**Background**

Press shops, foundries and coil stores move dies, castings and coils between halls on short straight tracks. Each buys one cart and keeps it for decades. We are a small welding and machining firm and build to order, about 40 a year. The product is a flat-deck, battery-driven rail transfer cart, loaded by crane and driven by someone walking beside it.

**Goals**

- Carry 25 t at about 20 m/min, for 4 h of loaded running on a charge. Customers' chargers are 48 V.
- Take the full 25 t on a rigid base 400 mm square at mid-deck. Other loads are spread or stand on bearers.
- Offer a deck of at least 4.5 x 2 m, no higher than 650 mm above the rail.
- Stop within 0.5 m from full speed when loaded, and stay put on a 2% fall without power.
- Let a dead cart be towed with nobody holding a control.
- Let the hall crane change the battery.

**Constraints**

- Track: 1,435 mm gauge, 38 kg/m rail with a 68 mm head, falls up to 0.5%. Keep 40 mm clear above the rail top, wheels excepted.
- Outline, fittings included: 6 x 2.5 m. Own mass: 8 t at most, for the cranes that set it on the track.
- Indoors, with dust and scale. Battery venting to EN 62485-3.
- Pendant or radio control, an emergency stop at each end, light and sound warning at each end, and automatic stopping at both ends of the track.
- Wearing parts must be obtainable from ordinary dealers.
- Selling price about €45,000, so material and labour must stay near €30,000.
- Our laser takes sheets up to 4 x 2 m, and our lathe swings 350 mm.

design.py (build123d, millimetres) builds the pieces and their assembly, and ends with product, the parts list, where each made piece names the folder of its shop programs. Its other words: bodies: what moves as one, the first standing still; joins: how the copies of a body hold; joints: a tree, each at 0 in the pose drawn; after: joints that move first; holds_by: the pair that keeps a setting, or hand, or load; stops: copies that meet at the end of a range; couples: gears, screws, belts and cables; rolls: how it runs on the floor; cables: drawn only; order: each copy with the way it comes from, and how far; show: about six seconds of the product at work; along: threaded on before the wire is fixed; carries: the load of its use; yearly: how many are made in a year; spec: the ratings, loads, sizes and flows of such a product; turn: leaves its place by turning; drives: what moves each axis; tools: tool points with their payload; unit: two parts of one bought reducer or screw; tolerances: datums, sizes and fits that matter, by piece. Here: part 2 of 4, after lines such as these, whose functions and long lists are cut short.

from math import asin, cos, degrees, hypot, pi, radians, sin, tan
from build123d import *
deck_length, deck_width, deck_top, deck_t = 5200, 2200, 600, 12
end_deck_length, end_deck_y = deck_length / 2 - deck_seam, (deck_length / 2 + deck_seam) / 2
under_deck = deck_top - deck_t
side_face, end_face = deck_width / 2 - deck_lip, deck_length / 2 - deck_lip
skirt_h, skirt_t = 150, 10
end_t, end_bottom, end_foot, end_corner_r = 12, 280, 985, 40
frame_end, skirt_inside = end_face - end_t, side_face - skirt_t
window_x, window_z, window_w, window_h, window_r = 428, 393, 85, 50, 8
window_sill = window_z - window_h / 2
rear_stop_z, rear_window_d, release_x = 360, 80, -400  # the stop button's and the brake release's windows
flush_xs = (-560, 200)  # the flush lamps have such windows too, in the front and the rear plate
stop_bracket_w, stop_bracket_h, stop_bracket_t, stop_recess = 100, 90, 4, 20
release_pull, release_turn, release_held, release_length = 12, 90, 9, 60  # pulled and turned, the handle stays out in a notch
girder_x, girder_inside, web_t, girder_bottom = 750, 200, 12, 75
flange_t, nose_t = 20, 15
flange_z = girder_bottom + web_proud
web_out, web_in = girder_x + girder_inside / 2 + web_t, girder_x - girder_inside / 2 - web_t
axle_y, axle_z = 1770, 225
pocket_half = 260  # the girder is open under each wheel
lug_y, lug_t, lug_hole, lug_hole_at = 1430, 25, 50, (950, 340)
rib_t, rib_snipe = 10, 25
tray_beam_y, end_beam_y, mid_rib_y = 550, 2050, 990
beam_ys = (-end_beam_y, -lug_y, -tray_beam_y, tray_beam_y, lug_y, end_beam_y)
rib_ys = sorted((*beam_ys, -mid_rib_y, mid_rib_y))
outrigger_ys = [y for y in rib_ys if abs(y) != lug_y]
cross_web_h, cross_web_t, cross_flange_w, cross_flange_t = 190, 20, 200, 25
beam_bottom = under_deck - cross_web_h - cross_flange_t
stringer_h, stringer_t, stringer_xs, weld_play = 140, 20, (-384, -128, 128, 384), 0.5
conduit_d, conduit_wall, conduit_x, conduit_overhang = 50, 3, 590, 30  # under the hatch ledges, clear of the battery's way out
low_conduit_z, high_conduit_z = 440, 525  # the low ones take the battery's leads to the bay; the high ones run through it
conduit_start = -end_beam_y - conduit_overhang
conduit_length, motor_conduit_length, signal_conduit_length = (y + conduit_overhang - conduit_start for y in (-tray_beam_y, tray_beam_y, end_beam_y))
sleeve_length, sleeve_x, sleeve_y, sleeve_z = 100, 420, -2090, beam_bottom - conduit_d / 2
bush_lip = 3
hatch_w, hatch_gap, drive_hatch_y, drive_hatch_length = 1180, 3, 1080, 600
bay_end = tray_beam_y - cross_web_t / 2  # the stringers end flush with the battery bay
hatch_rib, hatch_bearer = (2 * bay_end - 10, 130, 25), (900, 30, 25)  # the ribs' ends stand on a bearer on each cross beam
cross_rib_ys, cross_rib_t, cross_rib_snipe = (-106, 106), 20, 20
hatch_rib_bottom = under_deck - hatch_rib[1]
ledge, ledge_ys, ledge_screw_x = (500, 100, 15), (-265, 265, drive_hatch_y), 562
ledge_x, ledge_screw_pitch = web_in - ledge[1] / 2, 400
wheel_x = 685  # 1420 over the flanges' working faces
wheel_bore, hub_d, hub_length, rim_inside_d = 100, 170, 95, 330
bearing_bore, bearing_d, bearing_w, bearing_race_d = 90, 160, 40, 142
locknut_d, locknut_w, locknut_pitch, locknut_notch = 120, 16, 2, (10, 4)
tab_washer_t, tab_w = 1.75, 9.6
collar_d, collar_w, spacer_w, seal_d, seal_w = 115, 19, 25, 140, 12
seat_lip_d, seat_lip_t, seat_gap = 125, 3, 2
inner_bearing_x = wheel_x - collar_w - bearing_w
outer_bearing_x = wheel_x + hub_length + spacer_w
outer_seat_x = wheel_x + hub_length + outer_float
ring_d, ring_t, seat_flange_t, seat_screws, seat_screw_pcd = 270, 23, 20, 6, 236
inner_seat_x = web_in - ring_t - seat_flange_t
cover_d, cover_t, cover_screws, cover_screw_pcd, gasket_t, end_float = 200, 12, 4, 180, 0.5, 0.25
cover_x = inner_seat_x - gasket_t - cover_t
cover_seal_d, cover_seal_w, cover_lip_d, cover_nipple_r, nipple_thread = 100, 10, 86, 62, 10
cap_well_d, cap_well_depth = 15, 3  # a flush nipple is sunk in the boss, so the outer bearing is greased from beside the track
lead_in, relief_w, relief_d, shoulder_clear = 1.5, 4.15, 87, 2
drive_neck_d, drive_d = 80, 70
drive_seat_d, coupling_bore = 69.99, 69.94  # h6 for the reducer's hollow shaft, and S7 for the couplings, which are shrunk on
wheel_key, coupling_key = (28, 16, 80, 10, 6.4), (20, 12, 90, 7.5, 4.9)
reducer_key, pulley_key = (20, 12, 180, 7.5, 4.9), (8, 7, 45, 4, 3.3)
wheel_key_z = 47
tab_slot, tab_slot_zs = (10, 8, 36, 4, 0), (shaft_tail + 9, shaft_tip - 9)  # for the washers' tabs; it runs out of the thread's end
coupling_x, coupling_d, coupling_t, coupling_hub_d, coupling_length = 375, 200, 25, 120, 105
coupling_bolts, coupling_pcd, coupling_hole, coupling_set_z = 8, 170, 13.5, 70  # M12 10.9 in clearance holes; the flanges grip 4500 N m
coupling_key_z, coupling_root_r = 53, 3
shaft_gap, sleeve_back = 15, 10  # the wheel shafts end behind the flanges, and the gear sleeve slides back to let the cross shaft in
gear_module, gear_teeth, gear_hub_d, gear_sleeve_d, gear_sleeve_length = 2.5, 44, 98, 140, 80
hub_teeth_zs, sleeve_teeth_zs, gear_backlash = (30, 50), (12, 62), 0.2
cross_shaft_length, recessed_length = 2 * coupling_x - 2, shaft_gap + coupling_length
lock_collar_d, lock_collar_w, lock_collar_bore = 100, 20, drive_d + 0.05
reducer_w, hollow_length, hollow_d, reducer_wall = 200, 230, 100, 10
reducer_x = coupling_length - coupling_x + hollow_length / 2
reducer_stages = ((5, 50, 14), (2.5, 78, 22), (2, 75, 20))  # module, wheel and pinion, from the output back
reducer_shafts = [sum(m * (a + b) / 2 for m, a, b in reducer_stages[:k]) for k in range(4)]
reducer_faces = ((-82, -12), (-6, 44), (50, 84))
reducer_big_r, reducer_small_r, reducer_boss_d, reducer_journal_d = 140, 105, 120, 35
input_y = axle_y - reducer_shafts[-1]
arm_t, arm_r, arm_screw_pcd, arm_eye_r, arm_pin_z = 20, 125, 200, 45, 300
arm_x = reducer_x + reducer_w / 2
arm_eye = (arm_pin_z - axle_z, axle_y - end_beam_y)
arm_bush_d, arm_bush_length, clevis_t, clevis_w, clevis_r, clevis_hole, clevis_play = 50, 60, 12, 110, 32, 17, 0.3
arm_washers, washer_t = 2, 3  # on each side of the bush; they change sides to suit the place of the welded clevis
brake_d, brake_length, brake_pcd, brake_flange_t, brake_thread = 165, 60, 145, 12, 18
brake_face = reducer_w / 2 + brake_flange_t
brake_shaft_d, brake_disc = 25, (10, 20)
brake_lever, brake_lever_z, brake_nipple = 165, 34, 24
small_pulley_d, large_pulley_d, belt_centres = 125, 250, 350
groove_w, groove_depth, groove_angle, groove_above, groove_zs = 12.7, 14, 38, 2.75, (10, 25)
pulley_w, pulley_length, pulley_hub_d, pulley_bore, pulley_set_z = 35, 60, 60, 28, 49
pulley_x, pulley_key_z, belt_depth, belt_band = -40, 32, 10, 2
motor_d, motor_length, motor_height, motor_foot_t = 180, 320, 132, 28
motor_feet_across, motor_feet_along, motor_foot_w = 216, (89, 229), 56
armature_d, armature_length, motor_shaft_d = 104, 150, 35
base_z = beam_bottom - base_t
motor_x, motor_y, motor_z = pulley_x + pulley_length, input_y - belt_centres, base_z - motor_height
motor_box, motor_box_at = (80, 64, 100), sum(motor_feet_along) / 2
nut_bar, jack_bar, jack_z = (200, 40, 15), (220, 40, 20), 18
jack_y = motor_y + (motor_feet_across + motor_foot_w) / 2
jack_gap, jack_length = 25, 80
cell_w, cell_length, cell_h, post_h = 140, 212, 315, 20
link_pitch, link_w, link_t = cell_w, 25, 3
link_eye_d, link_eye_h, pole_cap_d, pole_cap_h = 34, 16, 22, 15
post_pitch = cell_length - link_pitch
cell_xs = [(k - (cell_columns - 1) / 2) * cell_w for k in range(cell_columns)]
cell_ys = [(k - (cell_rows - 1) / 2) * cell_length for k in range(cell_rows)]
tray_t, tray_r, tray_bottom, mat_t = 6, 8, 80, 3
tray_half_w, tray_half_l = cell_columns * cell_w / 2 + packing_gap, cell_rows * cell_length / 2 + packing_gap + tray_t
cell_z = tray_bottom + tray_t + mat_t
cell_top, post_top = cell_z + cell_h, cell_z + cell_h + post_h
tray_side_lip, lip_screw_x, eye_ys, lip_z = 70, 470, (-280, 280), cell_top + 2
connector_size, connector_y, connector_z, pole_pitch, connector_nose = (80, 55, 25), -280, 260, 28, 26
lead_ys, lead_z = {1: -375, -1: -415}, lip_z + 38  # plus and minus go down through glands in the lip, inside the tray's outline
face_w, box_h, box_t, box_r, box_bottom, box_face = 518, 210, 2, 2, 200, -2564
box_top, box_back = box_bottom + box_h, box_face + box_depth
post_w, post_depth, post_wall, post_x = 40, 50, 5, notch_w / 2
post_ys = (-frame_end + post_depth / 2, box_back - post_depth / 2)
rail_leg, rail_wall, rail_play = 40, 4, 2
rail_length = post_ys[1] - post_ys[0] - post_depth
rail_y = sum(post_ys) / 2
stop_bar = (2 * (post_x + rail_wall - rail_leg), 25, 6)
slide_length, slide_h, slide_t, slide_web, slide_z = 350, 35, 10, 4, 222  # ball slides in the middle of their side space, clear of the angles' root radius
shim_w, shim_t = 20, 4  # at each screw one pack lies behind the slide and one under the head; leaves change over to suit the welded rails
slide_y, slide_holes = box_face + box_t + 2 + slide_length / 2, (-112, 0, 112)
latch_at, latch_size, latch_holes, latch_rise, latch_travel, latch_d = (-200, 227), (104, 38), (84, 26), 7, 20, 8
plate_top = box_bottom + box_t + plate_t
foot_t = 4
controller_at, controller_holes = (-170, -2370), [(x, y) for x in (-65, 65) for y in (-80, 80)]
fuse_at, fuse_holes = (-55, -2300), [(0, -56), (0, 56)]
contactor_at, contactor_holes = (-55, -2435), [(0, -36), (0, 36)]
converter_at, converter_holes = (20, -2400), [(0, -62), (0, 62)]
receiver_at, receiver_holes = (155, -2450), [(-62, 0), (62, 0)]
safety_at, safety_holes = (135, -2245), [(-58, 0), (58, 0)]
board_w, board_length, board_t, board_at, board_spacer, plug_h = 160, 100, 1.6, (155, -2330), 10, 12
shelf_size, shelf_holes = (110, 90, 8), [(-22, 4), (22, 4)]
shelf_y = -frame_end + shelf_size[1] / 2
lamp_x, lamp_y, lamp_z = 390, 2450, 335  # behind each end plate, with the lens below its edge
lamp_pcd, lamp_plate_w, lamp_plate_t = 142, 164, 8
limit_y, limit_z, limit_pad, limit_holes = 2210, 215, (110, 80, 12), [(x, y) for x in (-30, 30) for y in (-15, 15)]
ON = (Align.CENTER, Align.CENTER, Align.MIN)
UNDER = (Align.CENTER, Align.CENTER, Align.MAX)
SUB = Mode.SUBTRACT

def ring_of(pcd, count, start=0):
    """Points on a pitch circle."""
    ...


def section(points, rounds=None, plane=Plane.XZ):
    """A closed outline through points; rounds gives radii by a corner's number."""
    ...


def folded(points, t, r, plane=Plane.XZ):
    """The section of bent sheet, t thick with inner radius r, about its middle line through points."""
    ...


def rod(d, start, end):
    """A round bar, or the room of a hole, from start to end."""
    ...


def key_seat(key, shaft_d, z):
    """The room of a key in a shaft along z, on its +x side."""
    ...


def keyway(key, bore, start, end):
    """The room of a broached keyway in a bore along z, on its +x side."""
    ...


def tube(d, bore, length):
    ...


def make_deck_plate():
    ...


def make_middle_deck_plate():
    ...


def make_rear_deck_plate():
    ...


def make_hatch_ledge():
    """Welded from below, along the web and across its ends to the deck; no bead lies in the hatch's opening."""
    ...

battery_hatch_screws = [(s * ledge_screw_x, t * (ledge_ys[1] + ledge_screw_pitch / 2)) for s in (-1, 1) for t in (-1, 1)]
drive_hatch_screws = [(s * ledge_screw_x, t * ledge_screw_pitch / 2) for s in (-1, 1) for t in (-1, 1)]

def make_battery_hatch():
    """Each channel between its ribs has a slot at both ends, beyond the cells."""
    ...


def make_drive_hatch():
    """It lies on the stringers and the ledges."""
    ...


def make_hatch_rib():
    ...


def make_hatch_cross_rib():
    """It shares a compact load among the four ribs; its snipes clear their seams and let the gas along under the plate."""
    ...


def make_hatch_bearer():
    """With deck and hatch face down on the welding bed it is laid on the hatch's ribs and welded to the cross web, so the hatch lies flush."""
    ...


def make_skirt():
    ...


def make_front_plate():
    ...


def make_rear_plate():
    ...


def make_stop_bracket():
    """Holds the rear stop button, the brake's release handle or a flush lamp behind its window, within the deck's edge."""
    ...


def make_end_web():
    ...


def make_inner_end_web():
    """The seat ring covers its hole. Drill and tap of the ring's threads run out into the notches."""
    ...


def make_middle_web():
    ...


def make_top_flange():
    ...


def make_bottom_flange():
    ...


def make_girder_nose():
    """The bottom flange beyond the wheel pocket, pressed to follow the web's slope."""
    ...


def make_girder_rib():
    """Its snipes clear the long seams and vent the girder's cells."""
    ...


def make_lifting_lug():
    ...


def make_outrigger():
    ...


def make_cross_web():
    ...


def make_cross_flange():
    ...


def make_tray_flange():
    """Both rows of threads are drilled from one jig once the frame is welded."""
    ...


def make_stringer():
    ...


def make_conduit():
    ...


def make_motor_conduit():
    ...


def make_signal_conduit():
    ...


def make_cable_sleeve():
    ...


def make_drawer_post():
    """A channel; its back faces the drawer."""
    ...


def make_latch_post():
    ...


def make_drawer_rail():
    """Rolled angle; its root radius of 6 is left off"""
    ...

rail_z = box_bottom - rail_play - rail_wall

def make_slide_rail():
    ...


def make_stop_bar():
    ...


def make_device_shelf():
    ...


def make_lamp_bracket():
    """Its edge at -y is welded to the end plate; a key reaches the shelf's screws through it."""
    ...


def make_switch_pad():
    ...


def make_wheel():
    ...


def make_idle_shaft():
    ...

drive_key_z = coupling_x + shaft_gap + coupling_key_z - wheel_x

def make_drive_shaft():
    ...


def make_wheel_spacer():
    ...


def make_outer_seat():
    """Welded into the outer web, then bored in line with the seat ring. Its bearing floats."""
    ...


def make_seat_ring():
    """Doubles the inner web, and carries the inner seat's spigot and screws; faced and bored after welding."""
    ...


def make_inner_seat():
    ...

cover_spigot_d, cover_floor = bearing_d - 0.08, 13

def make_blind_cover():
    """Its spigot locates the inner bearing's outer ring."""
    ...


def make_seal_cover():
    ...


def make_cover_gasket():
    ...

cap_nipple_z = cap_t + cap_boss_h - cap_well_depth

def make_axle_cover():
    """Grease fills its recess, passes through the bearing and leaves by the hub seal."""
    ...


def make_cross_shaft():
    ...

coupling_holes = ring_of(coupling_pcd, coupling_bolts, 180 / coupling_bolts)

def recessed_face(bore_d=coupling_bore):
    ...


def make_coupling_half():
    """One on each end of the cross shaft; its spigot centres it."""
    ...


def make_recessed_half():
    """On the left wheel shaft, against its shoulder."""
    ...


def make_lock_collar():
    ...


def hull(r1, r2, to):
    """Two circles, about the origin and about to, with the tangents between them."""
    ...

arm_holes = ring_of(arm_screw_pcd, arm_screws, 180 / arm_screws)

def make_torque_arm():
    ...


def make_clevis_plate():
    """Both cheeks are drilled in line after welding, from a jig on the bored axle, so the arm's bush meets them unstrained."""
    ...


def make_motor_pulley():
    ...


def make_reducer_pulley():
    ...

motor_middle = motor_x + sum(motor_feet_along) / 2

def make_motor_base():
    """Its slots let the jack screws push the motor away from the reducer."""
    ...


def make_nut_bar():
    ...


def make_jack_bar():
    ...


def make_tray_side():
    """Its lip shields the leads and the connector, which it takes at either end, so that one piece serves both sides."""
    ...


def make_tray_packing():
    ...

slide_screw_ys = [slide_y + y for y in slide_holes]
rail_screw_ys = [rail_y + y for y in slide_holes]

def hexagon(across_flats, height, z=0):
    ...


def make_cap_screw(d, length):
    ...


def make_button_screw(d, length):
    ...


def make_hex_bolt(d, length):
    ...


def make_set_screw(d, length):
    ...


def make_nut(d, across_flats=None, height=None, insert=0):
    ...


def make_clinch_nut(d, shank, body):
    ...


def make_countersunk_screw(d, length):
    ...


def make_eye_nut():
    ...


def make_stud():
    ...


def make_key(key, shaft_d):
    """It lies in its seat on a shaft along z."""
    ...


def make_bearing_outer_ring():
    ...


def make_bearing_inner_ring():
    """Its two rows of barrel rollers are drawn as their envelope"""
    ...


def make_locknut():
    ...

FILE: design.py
def make_tab_washer():
    """Its inner tab lies in the shaft's slot, and one outer tab is bent into a notch of the nut; the others are left off"""
    notch_floor = locknut_d / 2 - locknut_notch[1]
    with BuildPart() as washer:
        add(tube(108, bearing_bore, tab_washer_t))
        with Locations((bearing_bore / 2 - tab_slot[3] + 0.5, 0)):
            Box(notch_floor - bearing_bore / 2 + tab_slot[3] + tab_washer_t, tab_w, tab_washer_t, align=(Align.MIN, Align.CENTER, Align.MIN))
        with Locations((notch_floor + 0.5, 0)):
            Box(tab_washer_t, tab_w, 11, align=(Align.MIN, Align.CENTER, Align.MIN))
    return washer.part


def make_lip_seal(shaft, d, w):
    outline = [(d / 2, 0), (d / 2, w), (d / 2 - 3, w), (d / 2 - 3, 3), (shaft / 2 + 4, 3), (shaft / 2 + 3, w - 2), (shaft / 2, w - 2), (shaft / 2, w - 4), (shaft / 2 + 2, 0)]
    with BuildPart() as seal:
        revolve(section(outline), Axis.Z)
    return seal.part


def make_grease_nipple():
    with BuildPart() as nipple:
        revolve(section([(0, -6), (4, -6), (4, 0), (2.5, 0), (2.5, 7), (3.25, 9), (2, 11), (0, 11)]), Axis.Z)
        add(hexagon(9, 4))
    return nipple.part


def make_flush_nipple():
    with BuildPart() as nipple:
        add(hexagon(9, cap_well_depth))
        Cylinder(8 / 2, 6, align=UNDER)
        Cone(1, 3, cap_well_depth, align=ON, mode=SUB)
    return nipple.part


# ---- Bought: gear coupling, reducer, motor, brake and belt. z runs across the cart, x up, y toward the control end.

def coupling_teeth(z, play=0):
    """The toothed ring's outline at z, with straight flanks and no crown"""
    pitch_r, points = gear_module * gear_teeth / 2, []
    for k in range(gear_teeth):
        for side, rise in ((-1, -1), (-1, 1), (1, 1), (1, -1)):
            half = gear_module * (pi / 4 - rise * tan(radians(20))) + play / 2
            points.append(Vector(pitch_r + rise * gear_module + play, side * half).rotate(Axis.Z, k * 360 / gear_teeth))
    return section([(p.X, p.Y) for p in points], plane=Plane.XY.offset(z))


def make_gear_hub():
    """z = 0 is the face of its sleeve's flange."""
    bore, hub = coupling_bore / 2, gear_hub_d / 2
    with BuildPart() as toothed:
        extrude(coupling_teeth(hub_teeth_zs[0]), amount=hub_teeth_zs[1] - hub_teeth_zs[0])
        Hole(hub - 1)
        revolve(section([(bore, shaft_gap), (hub, shaft_gap), (hub, recessed_length), (bore + 1, recessed_length), (bore, recessed_length - 1)]), Axis.Z)
        add(keyway(coupling_key, drive_d, 0, recessed_length), mode=SUB)
    return toothed.part


def make_gear_sleeve():
    """Its end wall carries the seal that runs on the hub."""
    rim, shell, seal, end, (start, stop) = coupling_d / 2, gear_sleeve_d / 2, gear_hub_d / 2 + 0.2, gear_sleeve_length, sleeve_teeth_zs
    room, mouth = gear_module * (gear_teeth / 2 + 2), gear_hub_d / 2 + 2
    outline = [(rim - lead_in, 0), (rim, lead_in), (rim, coupling_t), (shell, coupling_t), (shell, end - 5), (shell - 5, end), (seal, end), (seal, end - 10),
               (room, end - 10), (room, stop), (mouth, stop), *recessed_face(2 * mouth)]
    with BuildPart() as sleeve:
        revolve(section(outline), Axis.Z)
        extrude(coupling_teeth(start, gear_backlash), amount=stop - start, mode=SUB)
        with Locations(*coupling_holes):
            Hole(coupling_hole / 2)
        add(rod(10, (shell - 2, 0, end - 14), (shell + 3, 0, end - 14)))  # grease plug
    return sleeve.part


def make_reducer_case():
    half, span, wall = reducer_w / 2, reducer_shafts[-1], reducer_wall
    with BuildPart() as case:
        extrude(hull(reducer_big_r, reducer_small_r, (0, span)), amount=half, both=True)
        fillet(case.edges().group_by(Axis.Z)[0] + case.edges().group_by(Axis.Z)[-1], 8)
        with Locations((0, (span + reducer_small_r - reducer_big_r) / 2, 0)):  # the flange where its halves meet
            Box(30, span + reducer_big_r + reducer_small_r + 44, reducer_w - 30)
        extrude(hull(reducer_big_r + 6, reducer_small_r + 6, (0, span)), amount=5, both=True)
        Cylinder(reducer_boss_d / 2, hollow_length - 6)
        for y, d in zip(reducer_shafts[1:], (66, 80, 80)):  # bearing covers
            with Locations((0, y, 0)):
                Cylinder(d / 2, reducer_w + 12)
        add(rod(brake_d, (0, span, -brake_face), (0, span, wall - half)))  # brake flange
        add(rod(22, (0, 130, 50), (reducer_big_r + 8, 130, 50)))  # breather
        add(rod(24, (-90, 200, -half - 8), (-90, 200, 0)))  # drain plug
        add(rod(30, (-40, 235, -half - 5), (-40, 235, 0)))  # oil sight glass
        extrude(hull(reducer_big_r - wall, reducer_small_r - wall, (0, span)), amount=half - wall, both=True, mode=SUB)
        Hole(hollow_d / 2)
        for y, end in zip(reducer_shafts[1:], (half, half, reducer_w)):
            add(rod(reducer_journal_d, (0, y, -end), (0, y, end)), mode=SUB)
        for x, y in ring_of(brake_pcd, 3):
            add(rod(8, (x, span + y, -brake_face), (x, span + y, brake_thread - brake_face)), mode=SUB)
        for x, y in arm_holes:
            add(rod(26, (x, y, half - 26), (x, y, half - 1)))
            add(rod(12, (x, y, half - 22), (x, y, half)), mode=SUB)
    return case.part


def gear_blank(stage, which):
    """A wheel (1) or pinion (2) of the reducer, at its pitch diameter and without teeth"""
    return rod(reducer_stages[stage][0] * reducer_stages[stage][which] - 0.2, (0, 0, reducer_faces[stage][0]), (0, 0, reducer_faces[stage][1]))


def reducer_shaft(*gears):
    with BuildPart() as shaft:
        Cylinder(reducer_journal_d / 2 - 0.03, reducer_w - 0.2)
        add(list(gears))
    return shaft.part


def make_reducer_output():
    with BuildPart() as shaft:
        Cylinder(hollow_d / 2 - 0.03, hollow_length)
        Cylinder(hollow_d / 2 + 6, reducer_w - 2 * reducer_wall - 0.2)
        add(gear_blank(0, 1))
        Hole(drive_d / 2)
        add(keyway(reducer_key, drive_d, -hollow_length / 2, hollow_length / 2), mode=SUB)
    return shaft.part


def make_reducer_third_shaft():
    return reducer_shaft(gear_blank(0, 2), gear_blank(1, 1))


def make_reducer_second_shaft():
    return reducer_shaft(gear_blank(1, 2), gear_blank(2, 1))


def brake_spline():
    return hexagon(brake_shaft_d, brake_disc[1] + 8, 0)


def make_reducer_input():
    """The pulley is keyed on one end, and the brake's disc is splined on the other."""
    shoulder = pulley_x - reducer_x
    with BuildPart() as shaft:
        add(reducer_shaft(gear_blank(2, 2)))
        Cylinder(reducer_journal_d / 2 - 0.03, shoulder, align=ON)
        Cylinder(pulley_bore / 2 - 0.01, shoulder + pulley_length, align=ON)
        add(key_seat(pulley_key, pulley_bore, shoulder + pulley_key_z), mode=SUB)
        Cylinder(reducer_journal_d / 2 - 0.03, brake_face, align=UNDER)
        with Locations(Location((0, 0, -brake_face), (0, 180, 0))):
            add(brake_spline())
    return shaft.part


def make_motor_stator():
    """Frame, end shields, poles, feet and terminal box; z = 0 is the shaft's shoulder."""
    r, end = motor_d / 2, motor_length
    outline = [(motor_shaft_d / 2, 3), (45, 3), (r - 12, 12), (r, 24), (r, end), (motor_shaft_d / 2, end), (motor_shaft_d / 2, end - 22),
               (r - 10, end - 22), (r - 10, 60 + armature_length), (armature_d / 2 + 1, 60 + armature_length), (armature_d / 2 + 1, 60),
               (r - 10, 60), (r - 10, 30), (motor_shaft_d / 2, 30)]
    feet_z, feet_length = sum(motor_feet_along) / 2, motor_feet_along[1] - motor_feet_along[0] + 50
    with BuildPart() as stator:
        revolve(section(outline), Axis.Z)
        for s in (-1, 1):
            with Locations((motor_height - motor_foot_t / 2, s * (motor_feet_across / 2 - 20), feet_z)):
                Box(motor_foot_t, motor_foot_w + 40, feet_length)
            with Locations((82, s * 58, feet_z)):
                Box(60, 28, armature_length - 10)
        with Locations((0, r + motor_box[1] / 2 - 8, motor_box_at)):
            Box(*motor_box)
        with Locations((0, 0, end - 60)), PolarLocations(r, 4, 45):  # brush caps
            Cylinder(14, 16, rotation=(0, 90, 0))
        for z in motor_feet_along:
            for s in (-1, 1):
                add(rod(12, (motor_height - motor_foot_t, s * motor_feet_across / 2, z), (motor_height, s * motor_feet_across / 2, z)), mode=SUB)
    return stator.part


def make_motor_rotor():
    with BuildPart() as rotor:
        add(rod(pulley_bore - 0.02, (0, 0, -pulley_length), (0, 0, 0)))
        Cylinder(motor_shaft_d / 2 - 0.03, motor_length, align=ON)
        add(rod(44, (0, 0, 30.1), (0, 0, motor_length - 22.1)))
        add(rod(armature_d, (0, 0, 60), (0, 0, 60 + armature_length)))
        add(rod(76, (0, 0, motor_length - 85), (0, 0, motor_length - 35)))  # commutator
        add(key_seat(pulley_key, pulley_bore, pulley_key_z - pulley_length), mode=SUB)
    return rotor.part


def make_brake_body():
    """Flange, armature plate, magnet, release lever and the abutment of its Bowden cable."""
    with BuildPart() as brake:
        add(tube(brake_d, 46, brake_length))
        add(rod(128, (0, 0, brake_disc[0] - 0.2), (0, 0, brake_disc[1] + 0.2)), mode=SUB)
        add(rod(10, (0, brake_d / 2 - 5, brake_lever_z), (0, brake_lever, brake_lever_z)))
        with Locations((0, brake_lever, brake_lever_z)):
            Sphere(9)
        with Locations((0, brake_d / 2 - 5, brake_length)):
            Box(24, brake_lever - brake_d / 2 + 17, 6, align=(Align.CENTER, Align.MIN, Align.MAX))
        add(rod(12, (0, brake_lever, brake_length), (0, brake_lever, brake_length + brake_nipple)))
        add(rod(2.5, (0, brake_lever, brake_lever_z), (0, brake_lever, brake_length)))
        with Locations(*ring_of(brake_pcd, 3, 60)):
            Hole(9 / 2)
    return brake.part


def make_brake_disc():
    with BuildPart() as disc:
        add(rod(124, (0, 0, brake_disc[0]), (0, 0, brake_disc[1])))
        add(rod(44, (0, 0, 1), (0, 0, brake_disc[1] + 6)))
        add(brake_spline(), mode=SUB)
    return disc.part


def make_belt():
    """Two SPA ribs under one band; the origin lies on the reducer's pulley."""
    to = (motor_z - axle_z, belt_centres)
    large, small = large_pulley_d / 2 + groove_above, small_pulley_d / 2 + groove_above
    foot = belt_depth * tan(radians(groove_angle / 2))

    def loop(above, z):
        return Plane.XY.offset(z) * hull(large + above, small + above, to)

    first, last = groove_zs[0] - groove_w / 2, groove_zs[1] + groove_w / 2
    with BuildPart() as belt:
        extrude(loop(belt_band, first), amount=last - first)
        extrude(loop(0, first), amount=groove_zs[1] - groove_zs[0] + groove_w, mode=SUB)
        for z in groove_zs:
            extrude(loop(0.5, z - groove_w / 2), amount=groove_w)
            loft([loop(0, z - groove_w / 2), loop(-belt_depth, z - groove_w / 2 + foot), loop(-belt_depth, z + groove_w / 2 - foot), loop(0, z + groove_w / 2)], ruled=True, mode=SUB)
    return belt.part


# ---- Bought: electrics

def make_cell():
    with BuildPart() as cell:
        with BuildSketch():
            RectangleRounded(cell_w, cell_length, 6)
        extrude(amount=cell_h)
        with Locations((0, 0, cell_h)):
            with GridLocations(0, post_pitch, 1, 2):
                Cylinder(12, post_h, align=ON)
            with Locations((42, 0)):  # safety valve
                Cylinder(15, 8, align=ON)
        with Locations((0, 0, cell_h + post_h)), GridLocations(0, post_pitch, 1, 2):
            Hole(8 / 2, 17)
    return cell.part


def make_cell_connector():
    """Flexible copper in a moulded jacket, which closes round the post and the screw's cap."""
    with BuildPart() as connector:
        add(rod(14, (-link_pitch / 2, 0, link_eye_h / 2), (link_pitch / 2, 0, link_eye_h / 2)))
        with GridLocations(link_pitch, 0, 2, 1):
            Cylinder(link_eye_d / 2, link_eye_h, align=ON)
            with Locations((0, 0, link_eye_h)):
                CounterBoreHole(8.5 / 2, pole_cap_d / 2 + 0.25, link_eye_h - link_t)
            add(Pos(0, 0, 2 - post_h) * tube(link_eye_d, 28, post_h - 2))
    return connector.part


def make_pole_screw():
    with BuildPart() as screw:
        Cylinder(pole_cap_d / 2, pole_cap_h, align=ON)
        add(hexagon(19, 6, pole_cap_h))
        Cylinder(8 / 2, 16, align=UNDER)
    return screw.part


lug_barrel = (0, -45, 7)


def make_cable_lug():
    with BuildPart() as lug:
        with Locations((0, -5, 0)):
            Box(link_w, 34, link_t, align=ON)
        add(rod(14.5, (0, -18, lug_barrel[2]), lug_barrel))
        Hole(8.5 / 2)
    return lug.part


fuse_block, fuse_block_at = (80, 36, 28), (25, -50, -18)


def make_battery_fuse():
    """Its tab is bolted on the battery's plus post; one fuse is for the drive and one for charging."""
    with BuildPart() as block:
        with Locations((0, -12, 0)):
            Box(link_w, 48, link_t, align=ON)
        with Locations(fuse_block_at):
            Box(*fuse_block, align=ON)
            with Locations((0, 0, fuse_block[2])), GridLocations(44, 0, 2, 1):
                Cylinder(9, 10, align=ON)
        Hole(8.5 / 2)
    return block.part


def make_battery_socket():
    """The half that is screwed to the tray: its back lies on z = 0, and its mouth faces +x."""
    length, width, height = connector_size
    with BuildPart() as socket:
        Box(length, width, height, align=ON)
        with Locations(((length - connector_nose) / 2, 0, height / 2)):
            Box(connector_nose, width - 6, height - 6, mode=SUB)
        with Locations((0, 0, height)), GridLocations(0, pole_pitch, 1, 2):
            CounterBoreHole(6.6 / 2, 12 / 2, 1)
    return socket.part


def make_battery_plug():
    """The half on the frame's cables, as it sits in the socket."""
    length, width, height = connector_size
    with BuildPart() as half:
        with Locations((length - connector_nose / 2, 0, 0)):
            Box(length - connector_nose, width, height, align=ON)
        with Locations(((length - connector_nose) / 2, 0, height / 2)):
            Box(connector_nose, width - 6, height - 6)
    return half.part


def make_conduit_bush():
    """Its retaining ribs are left off"""
    with BuildPart() as bush:
        Cylinder(conduit_d / 2 - 0.5, bush_lip, align=ON)
        Cylinder(conduit_d / 2 - conduit_wall, 20, align=UNDER)
        Hole(conduit_d / 2 - conduit_wall - 3)
    return bush.part


def switchgear(size, foot, holes, posts=(), post_d=14):
    """A housing on a foot with screw holes, with terminals on top."""
    with BuildPart() as unit:
        with BuildSketch():
            RectangleRounded(*size[:2], 4)
        extrude(amount=size[2])
        Box(*foot, foot_t, align=ON)
        with Locations(*[(x, y, size[2]) for x, y in posts]):
            Cylinder(post_d / 2, terminal_h, align=ON)
        with Locations(*holes):
            Hole(5.5 / 2)
    return unit.part


terminal_h = 10
controller_size, controller_posts = (112, 172, 50), {"M1": (-42, 55), "M2": (-14, 55), "B-": (14, 55), "B+": (42, 55), "logic": (-30, -55), "key": (0, -55), "meter": (30, -55),
                                                    "thermostat": (0, 10)}
fuse_size, fuse_posts = (40, 92, 30), {"in": (0, 30), "aux": (0, 0), "out": (0, -30)}
contactor_size, contactor_posts = (60, 52, 72), {"in": (-8, 14), "out": (-8, -14), "coil": (18, 0)}
converter_size, converter_posts = (60, 104, 38), {"in": (0, 35), "out": (0, -35)}
receiver_size, receiver_posts = (104, 60, 38), {"relays": (35, 0), "aerial": (-35, 0)}
safety_size, safety_posts = (100, 23, 75), {"terminals": (-35, 0)}


def make_motor_controller():
    return switchgear(controller_size, (146, 180), controller_holes, controller_posts.values())


def make_fuse_holder():
    return switchgear(fuse_size, (36, 128), fuse_holes, fuse_posts.values())


def make_main_contactor():
    return switchgear(contactor_size, (44, 88), contactor_holes, contactor_posts.values())


def make_converter():
    return switchgear(converter_size, (50, 140), converter_holes, converter_posts.values())


def make_radio_receiver():
    return switchgear(receiver_size, (140, 50), receiver_holes, receiver_posts.values())


def make_safety_relay():
    return switchgear(safety_size, (130, 23), safety_holes, safety_posts.values())


def turned(outline, rounds=None):
    with BuildPart() as piece:
        revolve(section(outline, rounds), Axis.Z)
    return piece.part


# Panel devices: the bezel stands on z = 0, and the M22 barrel points to -z.
barrel_length, block_length, key_block_length, meter_depth = 24, 46, 70, 45


def make_stop_button():
    return turned([(0, -barrel_length), (11, -barrel_length), (11, 0), (15, 0), (15, 10), (11, 10), (11, 20), (20, 22), (20, 34), (0, 36)], {8: 4})


def make_power_lamp():
    return turned([(0, -barrel_length), (11, -barrel_length), (11, 0), (14.5, 0), (14.5, 5), (11, 5), (11, 15), (0, 15)], {6: 5})


def make_flush_lamp():
    """Its dome stands in the end plate's window, and ends just behind the plate's face."""
    return turned([(0, -barrel_length), (11, -barrel_length), (11, 0), (20, 0), (20, 28), (0, 28)], {4: 14})


def make_key_switch():
    return turned([(0, -barrel_length), (11, -barrel_length), (11, 0), (16, 0), (16, 12), (12, 12), (12, 6), (0, 6)], {4: 2})


def make_key_switch_knob():
    with BuildPart() as knob:
        add(rod(23.8, (0, 0, 6), (0, 0, 12)))
        with Locations((0, 0, 12)):
            Box(6, 22, 14, align=ON, rotation=(0, 0, 30))
    return knob.part


def make_pendant_socket():
    with BuildPart() as socket:
        add(turned([(0, -barrel_length), (11, -barrel_length), (11, 0), (17, 0), (17, 4), (13, 4), (13, 18), (10, 18), (10, 5), (8, 5), (8, 14), (0, 14)]))
        with Locations((0, 0, 5)), PolarLocations(5.5, 9):  # its contacts are sunk in the insert
            Cylinder(1, 9, align=ON, mode=SUB)
    return socket.part


def make_charge_meter():
    with BuildPart() as meter:
        add(turned([(0, -meter_depth), (26, -meter_depth), (26, 0), (30, 0), (30, 6), (25, 6), (25, 4), (0, 4)], {4: 3}))
        with Locations((0, 6, 4)):
            Box(32, 10, 2, mode=SUB)
    return meter.part


def make_contact_block(length):
    """Its collar screws on to the barrel behind the panel."""
    with BuildPart() as block:
        Cylinder(15, 10, align=UNDER)
        with Locations((0, 0, -10)):
            Box(30, 40, length - 10, align=UNDER)
        Cylinder(11, barrel_length, align=UNDER, mode=SUB)
    return block.part


# Brake release: the handle's cross pin lies in the guide's deep slot. Pulled and turned, it drops into the shallow notch, and the brake stays off.
release_stem_d, release_pin_d, release_pin_z, release_nose_d, release_collar_z = 8, 4, 5, 18, -40


def make_release_guide():
    floor, top = release_pin_z - release_pin_d / 2, release_pin_z - release_pin_d / 2 + release_pull - 0.5
    with BuildPart() as guide:
        add(turned([(0, -release_length), (7, -release_length), (7, -barrel_length), (11, -barrel_length), (11, 0), (15, 0), (15, floor),
                    (release_nose_d / 2, floor), (release_nose_d / 2, top), (0, top)]))
        add(rod(release_stem_d + 0.2, (0, 0, release_collar_z), (0, 0, top)), mode=SUB)
        add(rod(release_stem_d + 3.2, (0, 0, release_collar_z - 6), (0, 0, release_collar_z + release_pull)), mode=SUB)
        for turn, z in ((0, floor), (release_turn, floor + release_held)):
            with Locations((0, 0, z)):
                Box(release_nose_d + 2, release_pin_d + 0.4, release_pull, align=ON, rotation=(0, 0, turn), mode=SUB)
    return guide.part


def make_release_handle():
    """The cable's nipple swivels in the collar that ends the pull."""
    with BuildPart() as handle:
        add(rod(release_stem_d, (0, 0, release_collar_z), (0, 0, 29)))
        add(rod(release_stem_d + 3, (0, 0, release_collar_z - 4), (0, 0, release_collar_z)))
        add(rod(release_pin_d, (-release_nose_d / 2, 0, release_pin_z), (release_nose_d / 2, 0, release_pin_z)))
        add(rod(14, (-28, 0, 29), (28, 0, 29)))
    return handle.part


def make_release_switch():
    """The guide's tail passes through it; its contacts open as soon as the handle leaves its seat."""
    with BuildPart() as switch:
        add(make_contact_block(block_length))
        Hole(14.4 / 2)
    return switch.part


# Drawer slide: z runs along it, and x from the rail toward the drawer. Its balls are left off
def slide_threads(ys, x):
    return [((x, 0, y - slide_y), (x + slide_web, 0, y - slide_y)) for y in ys]


outer_slide_threads, inner_slide_threads = slide_threads(rail_screw_ys, 0), slide_threads(slide_screw_ys, slide_t - slide_web)


def make_slide_channel():
    half = slide_h / 2
    lip = [(0, half), (slide_t - 1, half), (slide_t - 1, half - 4), (slide_t - 2, half - 4), (slide_t - 2, half - 2), (slide_web, half - 2)]
    with BuildPart() as channel:
        extrude(section([*lip, *[(x, -y) for x, y in lip[::-1]]], plane=Plane.XY), amount=slide_length / 2, both=True)
        add([rod(4, *ends) for ends in outer_slide_threads], mode=SUB)
    return channel.part


def make_slide_runner():
    half, play = slide_h / 2, 0.1
    lip = [(slide_t, half - 4 - play), (slide_t - 2 - play, half - 4 - play), (slide_t - 2 - play, half - 2 - play), (slide_t - slide_web, half - 2 - play)]
    with BuildPart() as runner:
        extrude(section([*lip, *[(x, -y) for x, y in lip[::-1]]], plane=Plane.XY), amount=slide_length / 2, both=True)
        add([rod(4, *ends) for ends in inner_slide_threads], mode=SUB)
    return runner.part


def make_slide_shim():
    """It hangs on its screw by a slot that opens toward -y. Its leaves are drawn as one"""
    with BuildPart() as shim:
        with BuildSketch():
            RectangleRounded(shim_w, shim_w, 2)
            with Locations((0, -shim_w / 2)):
                SlotCenterToCenter(shim_w, 4.5, rotation=90, mode=SUB)
        extrude(amount=shim_t)
    return shim.part


def make_star_knob():
    with BuildPart() as knob:
        with BuildSketch(Plane.XY.offset(14)) as star:
            Circle(20)
            with PolarLocations(23.5, 5, 54):
                Circle(9, mode=SUB)
            fillet(star.vertices(), 2.5)
        extrude(amount=14)
        Cylinder(9, 14, align=ON)
        Cylinder(8 / 2, 16, align=ON, mode=SUB)
    return knob.part


latch_barrel, latch_pin_x = (-50, 44), -4


def make_latch_case():
    """The slot for the bolt's handle ends its travel both ways."""
    with BuildPart() as case:
        Box(*latch_size, 2, align=ON)
        add(rod(latch_d + 4, (latch_barrel[0], 0, latch_rise), (latch_barrel[1], 0, latch_rise)))
        add(rod(latch_d + 0.2, (-latch_size[0], 0, latch_rise), (latch_size[0], 0, latch_rise)), mode=SUB)
        with BuildSketch(Plane.XY.offset(latch_rise)):
            with Locations((latch_pin_x + latch_travel / 2, 0)):
                Rectangle(latch_travel + 5, 5.4)
        extrude(amount=latch_d, mode=SUB)
        with GridLocations(*latch_holes, 2, 2):
            Hole(4.5 / 2)
    return case.part


def make_latch_bolt():
    with BuildPart() as bolt:
        add(rod(latch_d, (-75, 0, latch_rise), (26, 0, latch_rise)))
        add(rod(5, (latch_pin_x, 0, latch_rise), (latch_pin_x, 0, 20)))
        with Locations((latch_pin_x, 0, 22)):
            Sphere(6)
    return bolt.part


gland_out, gland_in = 28, 10


def make_gland():
    with BuildPart() as gland:
        add(turned([(0, -gland_in), (10, -gland_in), (10, 8), (12, 8), (12, gland_out), (0, gland_out)], {4: 4}))
        add(hexagon(24, 5))
        Hole(11 / 2)
    return gland.part


def make_aerial():
    return turned([(0, -10), (6, -10), (6, 0), (10, 0), (10, 14), (5, 22), (4, 150), (0, 150)], {6: 3})


# Window devices: they stand on a shelf, with -y toward the window.
isolator_size, isolator_studs = (70, 56, 52), {"battery": (-20, 18), "load": (10, 18)}
device_thread = 14
charge_size = (66, 56, 30)
device_back, entry_z, entry_length = 36, 16, 12
isolator_entries, charge_entries = {"battery": 8, "socket": 26}, {"+": -22, "-": 0, "pilot": 22}


def window_device(size, studs, entries):
    """Studs on top, and insulated cable entries at the back."""
    with BuildPart() as device:
        with Locations((0, 8, 0)):
            Box(*size, align=ON)
        for x, y in studs.values():
            add(rod(14, (x, y, size[2]), (x, y, size[2] + terminal_h)))
        for x in entries.values():
            add(rod(12, (x, device_back, entry_z), (x, device_back + entry_length, entry_z)))
        with Locations(*shelf_holes):
            Cylinder(6 / 2, device_thread, align=ON, mode=SUB)
    return device.part


def make_isolator():
    with BuildPart() as isolator:
        add(window_device(isolator_size, isolator_studs, isolator_entries))
        add(rod(16, (0, -20, window_h / 2), (0, 10, window_h / 2)), mode=SUB)
    return isolator.part


def make_isolator_knob():
    with BuildPart() as knob:
        add(rod(40, (0, -38, window_h / 2), (0, -52, window_h / 2)))
        fillet(knob.edges().sort_by(Axis.Y)[0], 5)
        add(rod(16, (0, 10, window_h / 2), (0, -38, window_h / 2)))
    return knob.part


def make_charge_socket():
    """Its contacts are sleeves deep in the two shrouds, and the plug opens a pilot switch."""
    with BuildPart() as socket:
        add(window_device(charge_size, {}, charge_entries))
        for x in (-15, 15):
            add(rod(27, (x, -20, 16), (x, -44, 16)))
            add(rod(19, (x, -34, 16), (x, -44, 16)), mode=SUB)
            add(rod(6, (x, -10, 16), (x, -44, 16)), mode=SUB)
    return socket.part


# Warning lamp: it hangs from z = 0.
lamp_base_h, lamp_neck_h, lamp_entry = 45, 14, (0, 76, -25)


def make_lamp_base():
    with BuildPart() as base:
        add(turned([(0, 0), (79, 0), (79, -6), (56, -6), (56, -lamp_base_h), (39, -lamp_base_h), (39, -lamp_base_h - lamp_neck_h), (0, -lamp_base_h - lamp_neck_h)]))
        with PolarLocations(56, 12, 15):  # ribs
            Box(6, 4, lamp_base_h, align=UNDER)
        with PolarLocations(60, 3, 60):  # bosses for the guard's screws
            Cylinder(6, lamp_base_h, align=UNDER)
        add(rod(18, (0, 0, lamp_entry[2]), lamp_entry))
        with Locations(*ring_of(lamp_pcd, 3)):
            Hole(6.6 / 2)
    return base.part


def dome(r, top, height, wall):
    return turned([(r, top), (r, top - height), (0, top - height), (0, top - height + wall), (r - wall, top - height + wall), (r - wall, top)], {1: r - 4, 4: r - 4 - wall})


def make_lamp_lens():
    top = -lamp_base_h - lamp_neck_h
    with BuildPart() as lens:
        add(dome(36, top, 76, 3))
        add(turned([(34, top), (38, top), (38, top - 10), (34, top - 10)]))  # its rim
    return lens.part


def make_lamp_dome():
    return dome(48, -lamp_base_h, 122, 3)


def make_lamp_guard():
    top, r, foot = -lamp_base_h, 54, 22
    with BuildPart() as guard:
        with BuildSketch(Plane.XZ.offset(-1.5)) as wire:
            add(folded([(r, top), (r, top - 110), (foot, top - 136)], 3, 40, Plane.XY))
        rib = extrude(amount=3, mode=Mode.PRIVATE)
        with PolarLocations(0, 6, 30):
            add(rib)
        add(turned([(49, top), (60, top), (60, top - 4), (49, top - 4)]))
        with Locations((0, 0, top)), PolarLocations(60, 3, 60):  # lugs, and the heads of their screws
            Cylinder(6, 4, align=UNDER)
            Cylinder(3.5, 8, align=UNDER)
        for radius, z in ((r + 2, top - 35), (r + 2, top - 78), (foot + 1, top - 136)):
            with Locations((0, 0, z)):
                Torus(radius, 2.2)
    return guard.part


# Limit switch: its back lies on z = 0, and x points up.
limit_body, limit_pivot = (76, 42, 36), -58

def make_limit_switch():
    with BuildPart() as switch:
        Box(*limit_body, align=ON)
        with Locations((limit_pivot, 0, 2)):
            Box(40, 34, 32, align=ON)
        add(rod(22, (0, 0, 18), (limit_body[0] / 2 + 16, 0, 18)))
        with Locations(*limit_holes):
            Hole(5.5 / 2)
    return switch.part


def make_limit_lever():
    with BuildPart() as lever:
        add(rod(14, (limit_pivot, 0, 34), (limit_pivot, 0, 46)))
        with BuildSketch(Plane.XY.offset(40)):
            with Locations((limit_pivot - 34, 0)):
                SlotCenterToCenter(68, 12)
        extrude(amount=4)
        add(rod(20, (limit_pivot - 68, 0, 44), (limit_pivot - 68, 0, 54)))
    return lever.part


# ---- Places

X, Y, Z = Vector(1, 0, 0), Vector(0, 1, 0), Vector(0, 0, 1)
SIDES, ENDS = (1, -1), (-1, 1)  # right, left; control end, drive end
CORNERS = [(side, end) for end in ENDS for side in SIDES]
FLIP = Rot(180, 0, 0)


def place(origin, z=Z, x=X):
    return Location(Plane(origin=origin, x_dir=x, z_dir=z))


def across(y, t, side=1, x=0, z=0):
    """For a plate that stands across the cart, with its middle at y."""
    return place((x, y + side * t / 2, z), -side * Y, side * X)


def along(x, t, end=1, y=0, z=0):
    """For a plate that stands along the cart, with its middle at x."""
    return place((x - end * t / 2, y, z), end * X, end * Y)


def on_axle(side, end, x, way=1):
    """On a wheel's axis, x from the middle, with z outward (or inward) and its own x up."""
    return place((side * x, end * axle_y, axle_z), side * way * X, Z)


def on_panel(x, z, behind=0):
    return place((x, box_face + behind, z), -Y)


def on_back(x, z, inside=0):
    return place((x, box_back - inside, z), Y)


web_xs = (web_out - web_t / 2, web_in + web_t / 2)
girder_z = (under_deck + girder_bottom) / 2
# Each pipe by its front end and its length: the low conduits, the motor's, the signals', the drawer's sleeves, and those of the Bowden cable
pipes = [*[(Vector(side * conduit_x, conduit_start, low_conduit_z), conduit_length) for side in SIDES],
         (Vector(-conduit_x, conduit_start, high_conduit_z), motor_conduit_length), (Vector(conduit_x, conduit_start, high_conduit_z), signal_conduit_length),
         *[(Vector(side * sleeve_x, sleeve_y - sleeve_length / 2, sleeve_z), sleeve_length) for side in SIDES],
         *[(Vector(-conduit_x, y - sleeve_length / 2, low_conduit_z), sleeve_length) for y in beam_ys[-2:]]]
cross_rib_xs = [(a + b) / 2 for a, b in zip(stringer_xs, stringer_xs[1:])]
lower_rails, upper_rails = ([place((side * (post_x + rail_wall), rail_y, z), side * up * Y, -side * X) for side in SIDES]
                            for up, z in ((1, rail_z), (-1, box_top + box_t + rail_play + rail_wall)))
slide_places = [place((side * (post_x - shim_t), slide_y, slide_z), Y, -side * X) for side in SIDES]
hatch_screws = [*battery_hatch_screws, *[(x, drive_hatch_y + y) for x, y in drive_hatch_screws]]
nut_places = (inner_bearing_x, -1), (outer_bearing_x + bearing_w, 1)
packing_z = cell_z + cell_h / 2
packing_places = [*[place((side * tray_half_w, 0, packing_z), -side * X, Y) for side in SIDES], *[place((0, end * (tray_half_l - tray_t), packing_z), -end * Y) for end in ENDS]]
hub_seal_places = (wheel_x - seat_gap - seat_lip_t - seal_w, 1), (outer_seat_x + seat_lip_t + seal_w, -1)  # lips toward the wheel: spent grease gets out, dirt stays out
reducer_at = place((reducer_x, axle_y, axle_z), X, Z)
brake_at = reducer_at * Pos(0, reducer_shafts[-1], -brake_face) * Rot(0, 180, 0)
motor_at = place((motor_x, motor_y, motor_z), X, Z)
pulley_places = [place((pulley_x, input_y, axle_z), X, Z), place((pulley_x, motor_y, motor_z), X, Z)]
gear_at, recessed_at = (on_axle(side, 1, coupling_x) for side in SIDES)
coupling_places = [on_axle(side, 1, coupling_x, -1) for side in SIDES]
collar_at = reducer_at * Pos(0, 0, hollow_length / 2)
arm_middle = arm_x + arm_t / 2
clevis_outside = (arm_bush_length + clevis_play) / 2 + arm_washers * washer_t + clevis_t
post_y = cell_ys[-1] + post_pitch / 2
link_places = [Location((x, (a + b) / 2, post_top), (0, 0, 90)) for x in cell_xs for a, b in zip(cell_ys, cell_ys[1:])]
link_places += [Location(((a + b) / 2, post_y * (-1) ** k, post_top)) for k, (a, b) in enumerate(zip(cell_xs, cell_xs[1:]))]
plus_post, minus_post = Vector(cell_xs[0], -post_y, post_top), Vector(cell_xs[-1], -post_y, post_top)
lamp_places = [place((end * lamp_x, end * lamp_y, lamp_z), x=-end * X) for end in ENDS]
pad_places = [place((web_in, end * limit_y, limit_z), -X, Z) for end in ENDS]
limit_places = [pad * Pos(0, 0, limit_pad[2]) for pad in pad_places]
isolator_at, charge_at = Vector(-window_x, shelf_y, window_sill), Vector(window_x, shelf_y, window_sill)
board_z = plate_top + board_spacer
rear_stop_at, release_at = (place((x, frame_end - stop_recess - stop_bracket_t, rear_stop_z), Y) for x in (0, release_x))
flush_places = [place((x, end * (frame_end - stop_recess - stop_bracket_t), rear_stop_z), end * Y) for x, end in zip(flush_xs, ENDS)]
lead_places = [place((side * lip_screw_x, y, lip_z - tray_t), -Z) for side in SIDES for y in lead_ys.values()]
connector_places = [place((side * (tray_half_w + tray_t), connector_y, connector_z), side * X, Y) for side in SIDES]

if __name__ == "__main__":
    skirt, end_web, inner_end_web, middle_web, stop_bracket = make_skirt(), make_end_web(), make_inner_end_web(), make_middle_web(), make_stop_bracket()
    hatch_ledge, hatch_stiffener, hatch_screw = make_hatch_ledge(), make_hatch_rib(), make_countersunk_screw(12, 25)
    slide_rail, slide_channel, slide_runner, tab_washer = make_slide_rail(), make_slide_channel(), make_slide_runner(), make_tab_washer()
    top_flange, bottom_flange, nose, rib = make_top_flange(), make_bottom_flange(), make_girder_nose(), make_girder_rib()
    lifting_lug, outrigger, stringer = make_lifting_lug(), make_outrigger(), make_stringer()
    cross_web, cross_flange, tray_flange = make_cross_web(), make_cross_flange(), make_tray_flange()
    conduit, sleeve, conduit_bush = make_conduit(), make_cable_sleeve(), make_conduit_bush()
    post, rail, stop, shelf = make_drawer_post(), make_drawer_rail(), make_stop_bar(), make_device_shelf()
    lamp_bracket, switch_pad, clevis = make_lamp_bracket(), make_switch_pad(), make_clevis_plate()
    wheel, idle_shaft, drive_shaft, spacer = make_wheel(), make_idle_shaft(), make_drive_shaft(), make_wheel_spacer()
    outer_seat, seat_ring, inner_seat, axle_cover = make_outer_seat(), make_seat_ring(), make_inner_seat(), make_axle_cover()
    blind_cover, seal_cover, gasket, coupling = make_blind_cover(), make_seal_cover(), make_cover_gasket(), make_coupling_half()
    outer_ring, inner_ring, locknut, nipple = make_bearing_outer_ring(), make_bearing_inner_ring(), make_locknut(), make_grease_nipple()
    hub_seal, cover_seal = make_lip_seal(collar_d, seal_d, seal_w), make_lip_seal(drive_neck_d, cover_seal_d, cover_seal_w)
    large_key, middle_key, small_key = make_key(wheel_key, wheel_bore), make_key(coupling_key, drive_d), make_key(pulley_key, pulley_bore)
    coupling_bolt, m16_washer, flush_nipple = make_hex_bolt(12, 70), tube(30, 17, washer_t), make_flush_nipple()
    cross_rib, bearer, slide_shim = make_hatch_cross_rib(), make_hatch_bearer(), make_slide_shim()
    tray_side, tray_packing, eye_nut, cell, link = make_tray_side(), make_tray_packing(), make_eye_nut(), make_cell(), make_cell_connector()
    battery_socket, battery_plug = make_battery_socket(), make_battery_plug()
    lamp_base, lamp_lens, lamp_dome, lamp_guard = make_lamp_base(), make_lamp_lens(), make_lamp_dome(), make_lamp_guard()
    limit_switch, limit_lever, stop_button, contact_block = make_limit_switch(), make_limit_lever(), make_stop_button(), make_contact_block(block_length)
    gland, gland_nut, panel_nut, nut_plate = make_gland(), make_nut(20, 24, 4), make_nut(22, 27, 4), make_nut_bar()
    m3x20, m5x12, m5x45, m6x12, m6x20, m6x30, m8x16, m8x75, m10x30, m10x60, m12x40, m16x20, m16x40 = (make_cap_screw(*size) for size in (
        (3, 20), (5, 12), (5, 45), (6, 12), (6, 20), (6, 30), (8, 16), (8, 75), (10, 30), (10, 60), (12, 40), (16, 20), (16, 40)))
    m4x6, m4x8, m4x16, m5x8 = (make_button_screw(*size) for size in ((4, 6), (4, 8), (4, 16), (5, 8)))
    pole_screw, jack_screw = make_pole_screw(), make_hex_bolt(12, jack_length)
    m6_nut, m12_nut, stud, spacer_tube = make_nut(6), make_nut(12), make_stud(), tube(6, 3.2, board_spacer)
    m4_clinch, m5_clinch = make_clinch_nut(4, 5.4, 7.9), make_clinch_nut(5, 6.4, 8.7)
    m8_set, m10_set = make_set_screw(8, 12), make_set_screw(10, 20)
    flush_lamp = make_flush_lamp()

    assembly = Compound(children=[
        Pos(0, -end_deck_y, under_deck) * make_deck_plate(),  # Deck plate-1
        Pos(0, 0, under_deck) * make_middle_deck_plate(),  # Middle deck plate-1
        Pos(0, end_deck_y, under_deck) * make_rear_deck_plate(),  # Rear deck plate-1
        *[place((side * ledge_x, y, under_deck - ledge[2]), x=side * Y) * hatch_ledge for side in SIDES for y in ledge_ys],  # Hatch ledge
        Pos(0, 0, under_deck) * make_battery_hatch(),  # Battery hatch-1
        *[along(x, hatch_rib[2], z=under_deck - hatch_rib[1] / 2) * hatch_stiffener for x in stringer_xs],  # Hatch rib
        *[across(y, cross_rib_t, x=x, z=under_deck - hatch_rib[1] / 2) * cross_rib for y in cross_rib_ys for x in cross_rib_xs],  # Hatch cross rib
        *[across(end * (bay_end - hatch_bearer[2] / 2), hatch_bearer[2], z=hatch_rib_bottom - hatch_bearer[1] / 2) * bearer for end in ENDS],  # Hatch bearer
        Pos(0, drive_hatch_y, under_deck) * make_drive_hatch(),  # Drive hatch-1
        *[Pos(x, y, deck_top) * hatch_screw for x, y in hatch_screws],  # Hatch screw
        *[along(side * (side_face - skirt_t / 2), skirt_t, z=under_deck - skirt_h / 2) * skirt for side in SIDES],  # Skirt
        across(end_t / 2 - end_face, end_t) * make_front_plate(),  # Front plate-1
        across(end_face - end_t / 2, end_t) * make_rear_plate(),  # Rear plate-1
        *[at * stop_bracket for at in (rear_stop_at, release_at, *flush_places)],  # Stop bracket
        *[along(side * web_xs[0], web_t, end) * end_web for side, end in CORNERS],  # End web
        *[along(side * web_xs[1], web_t, end) * inner_end_web for side, end in CORNERS],  # Inner end web
        *[along(side * x, web_t, z=girder_z) * middle_web for x in web_xs for side in SIDES],  # Middle web
        *[place((side * girder_x, 0, under_deck - flange_t), x=Y) * top_flange for side in SIDES],  # Top flange
        *[place((side * girder_x, 0, flange_z), x=Y) * bottom_flange for side in SIDES],  # Bottom flange
        *[place((side * girder_x, end * (axle_y + pocket_half), flange_z), x=end * Y) * nose for side, end in CORNERS],  # Girder nose
        *[across(y, rib_t, x=side * girder_x, z=(under_deck + flange_z) / 2) * rib for side in SIDES for y in rib_ys],  # Girder rib
        *[across(end * lug_y, lug_t, side) * lifting_lug for side, end in CORNERS],  # Lifting lug
        *[across(y, rib_t, side) * outrigger for side in SIDES for y in outrigger_ys],  # Outrigger
        *[along(x, stringer_t, 1, end * (frame_end + bay_end) / 2, under_deck - stringer_h / 2) * stringer for end in ENDS for x in stringer_xs],  # Stringer
        *[across(y, cross_web_t) * cross_web for y in beam_ys],  # Cross web
        *[Pos(0, y, beam_bottom) * cross_flange for y in beam_ys if abs(y) != tray_beam_y],  # Cross flange
        *[place((0, end * tray_beam_y, beam_bottom), x=end * X) * tray_flange for end in ENDS],  # Tray flange
        *[place(at, Y) * conduit for at, _ in pipes[:2]],  # Conduit
        place(pipes[2][0], Y) * make_motor_conduit(),  # Motor conduit-1
        place(pipes[3][0], Y) * make_signal_conduit(),  # Signal conduit-1
        *[place(at, Y) * sleeve for at, _ in pipes[4:]],  # Cable sleeve
        *[place(at + Y * length * (end > 0), end * Y) * conduit_bush for end in ENDS for at, length in pipes],  # Conduit bush
        place((-post_x, post_ys[0], box_bottom), x=Y) * make_latch_post(),  # Latch post-1
        *[place((side * post_x, post_ys[k], box_bottom), x=-side * Y) * post for side, k in ((1, 0), (1, 1), (-1, 1))],  # Drawer post
        *[at * slide_rail for at in lower_rails],  # Slide rail
        *[at * rail for at in upper_rails],  # Drawer rail
        *[Pos(0, rail_y + end * (rail_length - stop_bar[1]) / 2, box_bottom - rail_play - stop_bar[2]) * stop for end in ENDS],  # Stop bar
        *[Pos(at - Z * shelf_size[2]) * shelf for at in (isolator_at, charge_at)],  # Device shelf
        *[at * lamp_bracket for at in lamp_places],  # Lamp bracket
        *[at * switch_pad for at in pad_places],  # Switch pad
        *[along(arm_middle + s * (clevis_outside - clevis_t / 2), clevis_t, 1, end_beam_y, arm_pin_z) * clevis for s in SIDES],  # Clevis plate
        Pos(0, 0, base_z) * make_motor_base(),  # Motor base-1
        across(jack_y + jack_gap + jack_bar[2] / 2, jack_bar[2], 1, motor_middle, base_z - jack_bar[1] / 2) * make_jack_bar(),  # Jack bar-1

        *[on_axle(*c, outer_seat_x) * outer_seat for c in CORNERS],  # Outer seat
        *[on_axle(*c, web_in, -1) * seat_ring for c in CORNERS],  # Seat ring
        *[on_axle(*c, wheel_x) * wheel for c in CORNERS],  # Wheel
        *[on_axle(side, -1, wheel_x) * idle_shaft for side in SIDES],  # Idle shaft
        *[on_axle(side, 1, wheel_x) * drive_shaft for side in SIDES],  # Drive shaft
        *[on_axle(*c, wheel_x + wheel_key_z) * large_key for c in CORNERS],  # Wheel key
        *[on_axle(*c, wheel_x + hub_length) * spacer for c in CORNERS],  # Wheel spacer
        *[on_axle(*c, x) * outer_ring for x in (inner_bearing_x, outer_bearing_x) for c in CORNERS],  # Bearing outer ring
        *[on_axle(*c, x) * inner_ring for x in (inner_bearing_x, outer_bearing_x) for c in CORNERS],  # Bearing inner ring
        *[on_axle(*c, x, way) * tab_washer for x, way in nut_places for c in CORNERS],  # Tab washer
        *[on_axle(*c, x + way * tab_washer_t, way) * locknut for x, way in nut_places for c in CORNERS],  # Locknut
        *[on_axle(*c, x, way) * hub_seal for x, way in hub_seal_places for c in CORNERS],  # Hub seal
        *[on_axle(*c, inner_seat_x) * inner_seat for c in CORNERS],  # Inner seat
        *[on_axle(*c, inner_seat_x) * Pos(x, y) * FLIP * m16x40 for c in CORNERS for x, y in ring_of(seat_screw_pcd, seat_screws)],  # Seat screw, thread lock
        *[on_axle(*c, cover_x + cover_t) * gasket for c in CORNERS],  # Cover gasket
        *[on_axle(side, -1, cover_x) * blind_cover for side in SIDES],  # Blind cover
        *[on_axle(side, 1, cover_x) * seal_cover for side in SIDES],  # Seal cover
        *[on_axle(side, 1, cover_x + cover_floor - cover_seal_w) * cover_seal for side in SIDES],  # Shaft seal
        *[on_axle(*c, cover_x) * Pos(x, y) * FLIP * m10x30 for c in CORNERS for x, y in ring_of(cover_screw_pcd, cover_screws, 45)],  # Cover screw, thread lock
        *[on_axle(*c, cover_x, -1) * Pos(-cover_nipple_r, 0) * nipple for c in CORNERS],  # Grease nipple
        *[on_axle(*c, web_out) * axle_cover for c in CORNERS],  # Axle cover
        *[on_axle(*c, web_out + cap_nipple_z) * flush_nipple for c in CORNERS],  # Flush grease nipple

        on_axle(1, 1, 0) * make_cross_shaft(),  # Cross shaft-1
        *[at * coupling for at in coupling_places],  # Coupling half
        recessed_at * make_recessed_half(),  # Recessed half-1
        gear_at * make_gear_hub(),  # Gear coupling hub-1
        gear_at * make_gear_sleeve(),  # Gear coupling sleeve-1
        *[on_axle(side, 1, wheel_x + drive_key_z) * middle_key for side in SIDES],  # Coupling key
        *[at * Pos(0, 0, coupling_key_z) * middle_key for at in coupling_places],  # Coupling key
        *[at * Pos(drive_d / 2 + coupling_key[1] - coupling_key[3] + 20, 0, coupling_set_z) * Rot(0, 90, 0) * m10_set for at in (*coupling_places, recessed_at)],  # Coupling set screw, thread lock
        *[on_axle(side, 1, coupling_x + coupling_t) * Pos(x, y) * coupling_bolt for side in SIDES for x, y in coupling_holes],  # Coupling bolt, thread lock
        *[on_axle(side, 1, coupling_x - coupling_t, -1) * Pos(x, y) * m12_nut for side in SIDES for x, y in coupling_holes],  # Coupling nut
        reducer_at * make_key(reducer_key, drive_d),  # Reducer key-1
        reducer_at * make_reducer_case(),  # Reducer case-1
        reducer_at * make_reducer_output(),  # Reducer output-1
        reducer_at * Pos(0, reducer_shafts[1]) * make_reducer_third_shaft(),  # Reducer third shaft-1
        reducer_at * Pos(0, reducer_shafts[2]) * make_reducer_second_shaft(),  # Reducer second shaft-1
        reducer_at * Pos(0, reducer_shafts[3]) * make_reducer_input(),  # Reducer input-1
        collar_at * make_lock_collar(),  # Lock collar-1
        collar_at * Pos(-drive_seat_d / 2 - 16, 0, lock_collar_w / 2) * Rot(0, -90, 0) * make_set_screw(10, 16),  # Collar set screw, thread lock-1
        on_axle(1, 1, arm_x) * make_torque_arm(),  # Torque arm-1
        *[on_axle(1, 1, arm_x + arm_t) * Pos(x, y) * m12x40 for x, y in arm_holes],  # Arm screw, thread lock
        on_axle(1, 1, arm_middle - arm_bush_length / 2) * Pos(*arm_eye) * tube(arm_bush_d, 16.1, arm_bush_length),  # Arm bush-1
        *[on_axle(1, 1, arm_middle + s * (arm_bush_length + (2 * k + 1) * washer_t) / 2 - washer_t / 2) * Pos(*arm_eye) * m16_washer for k in range(arm_washers) for s in SIDES],  # Arm washer
        on_axle(1, 1, arm_middle + clevis_outside) * Pos(*arm_eye) * make_hex_bolt(16, 120),  # Arm bolt-1
        on_axle(1, 1, arm_middle - clevis_outside) * Pos(*arm_eye) * FLIP * make_nut(16, insert=4.8),  # Arm nut-1
        pulley_places[0] * make_reducer_pulley(),  # Reducer pulley-1
        pulley_places[1] * make_motor_pulley(),  # Motor pulley-1
        *[at * Pos(0, 0, pulley_key_z) * small_key for at in pulley_places],  # Pulley key
        *[at * Pos(pulley_bore / 2 + pulley_key[1] - pulley_key[3] + 12, 0, pulley_set_z) * Rot(0, 90, 0) * m8_set for at in pulley_places],  # Pulley set screw, thread lock
        pulley_places[0] * make_belt(),  # Belt-1
        motor_at * make_motor_stator(),  # Motor stator-1
        motor_at * make_motor_rotor(),  # Motor rotor-1
        brake_at * make_brake_body(),  # Brake body-1
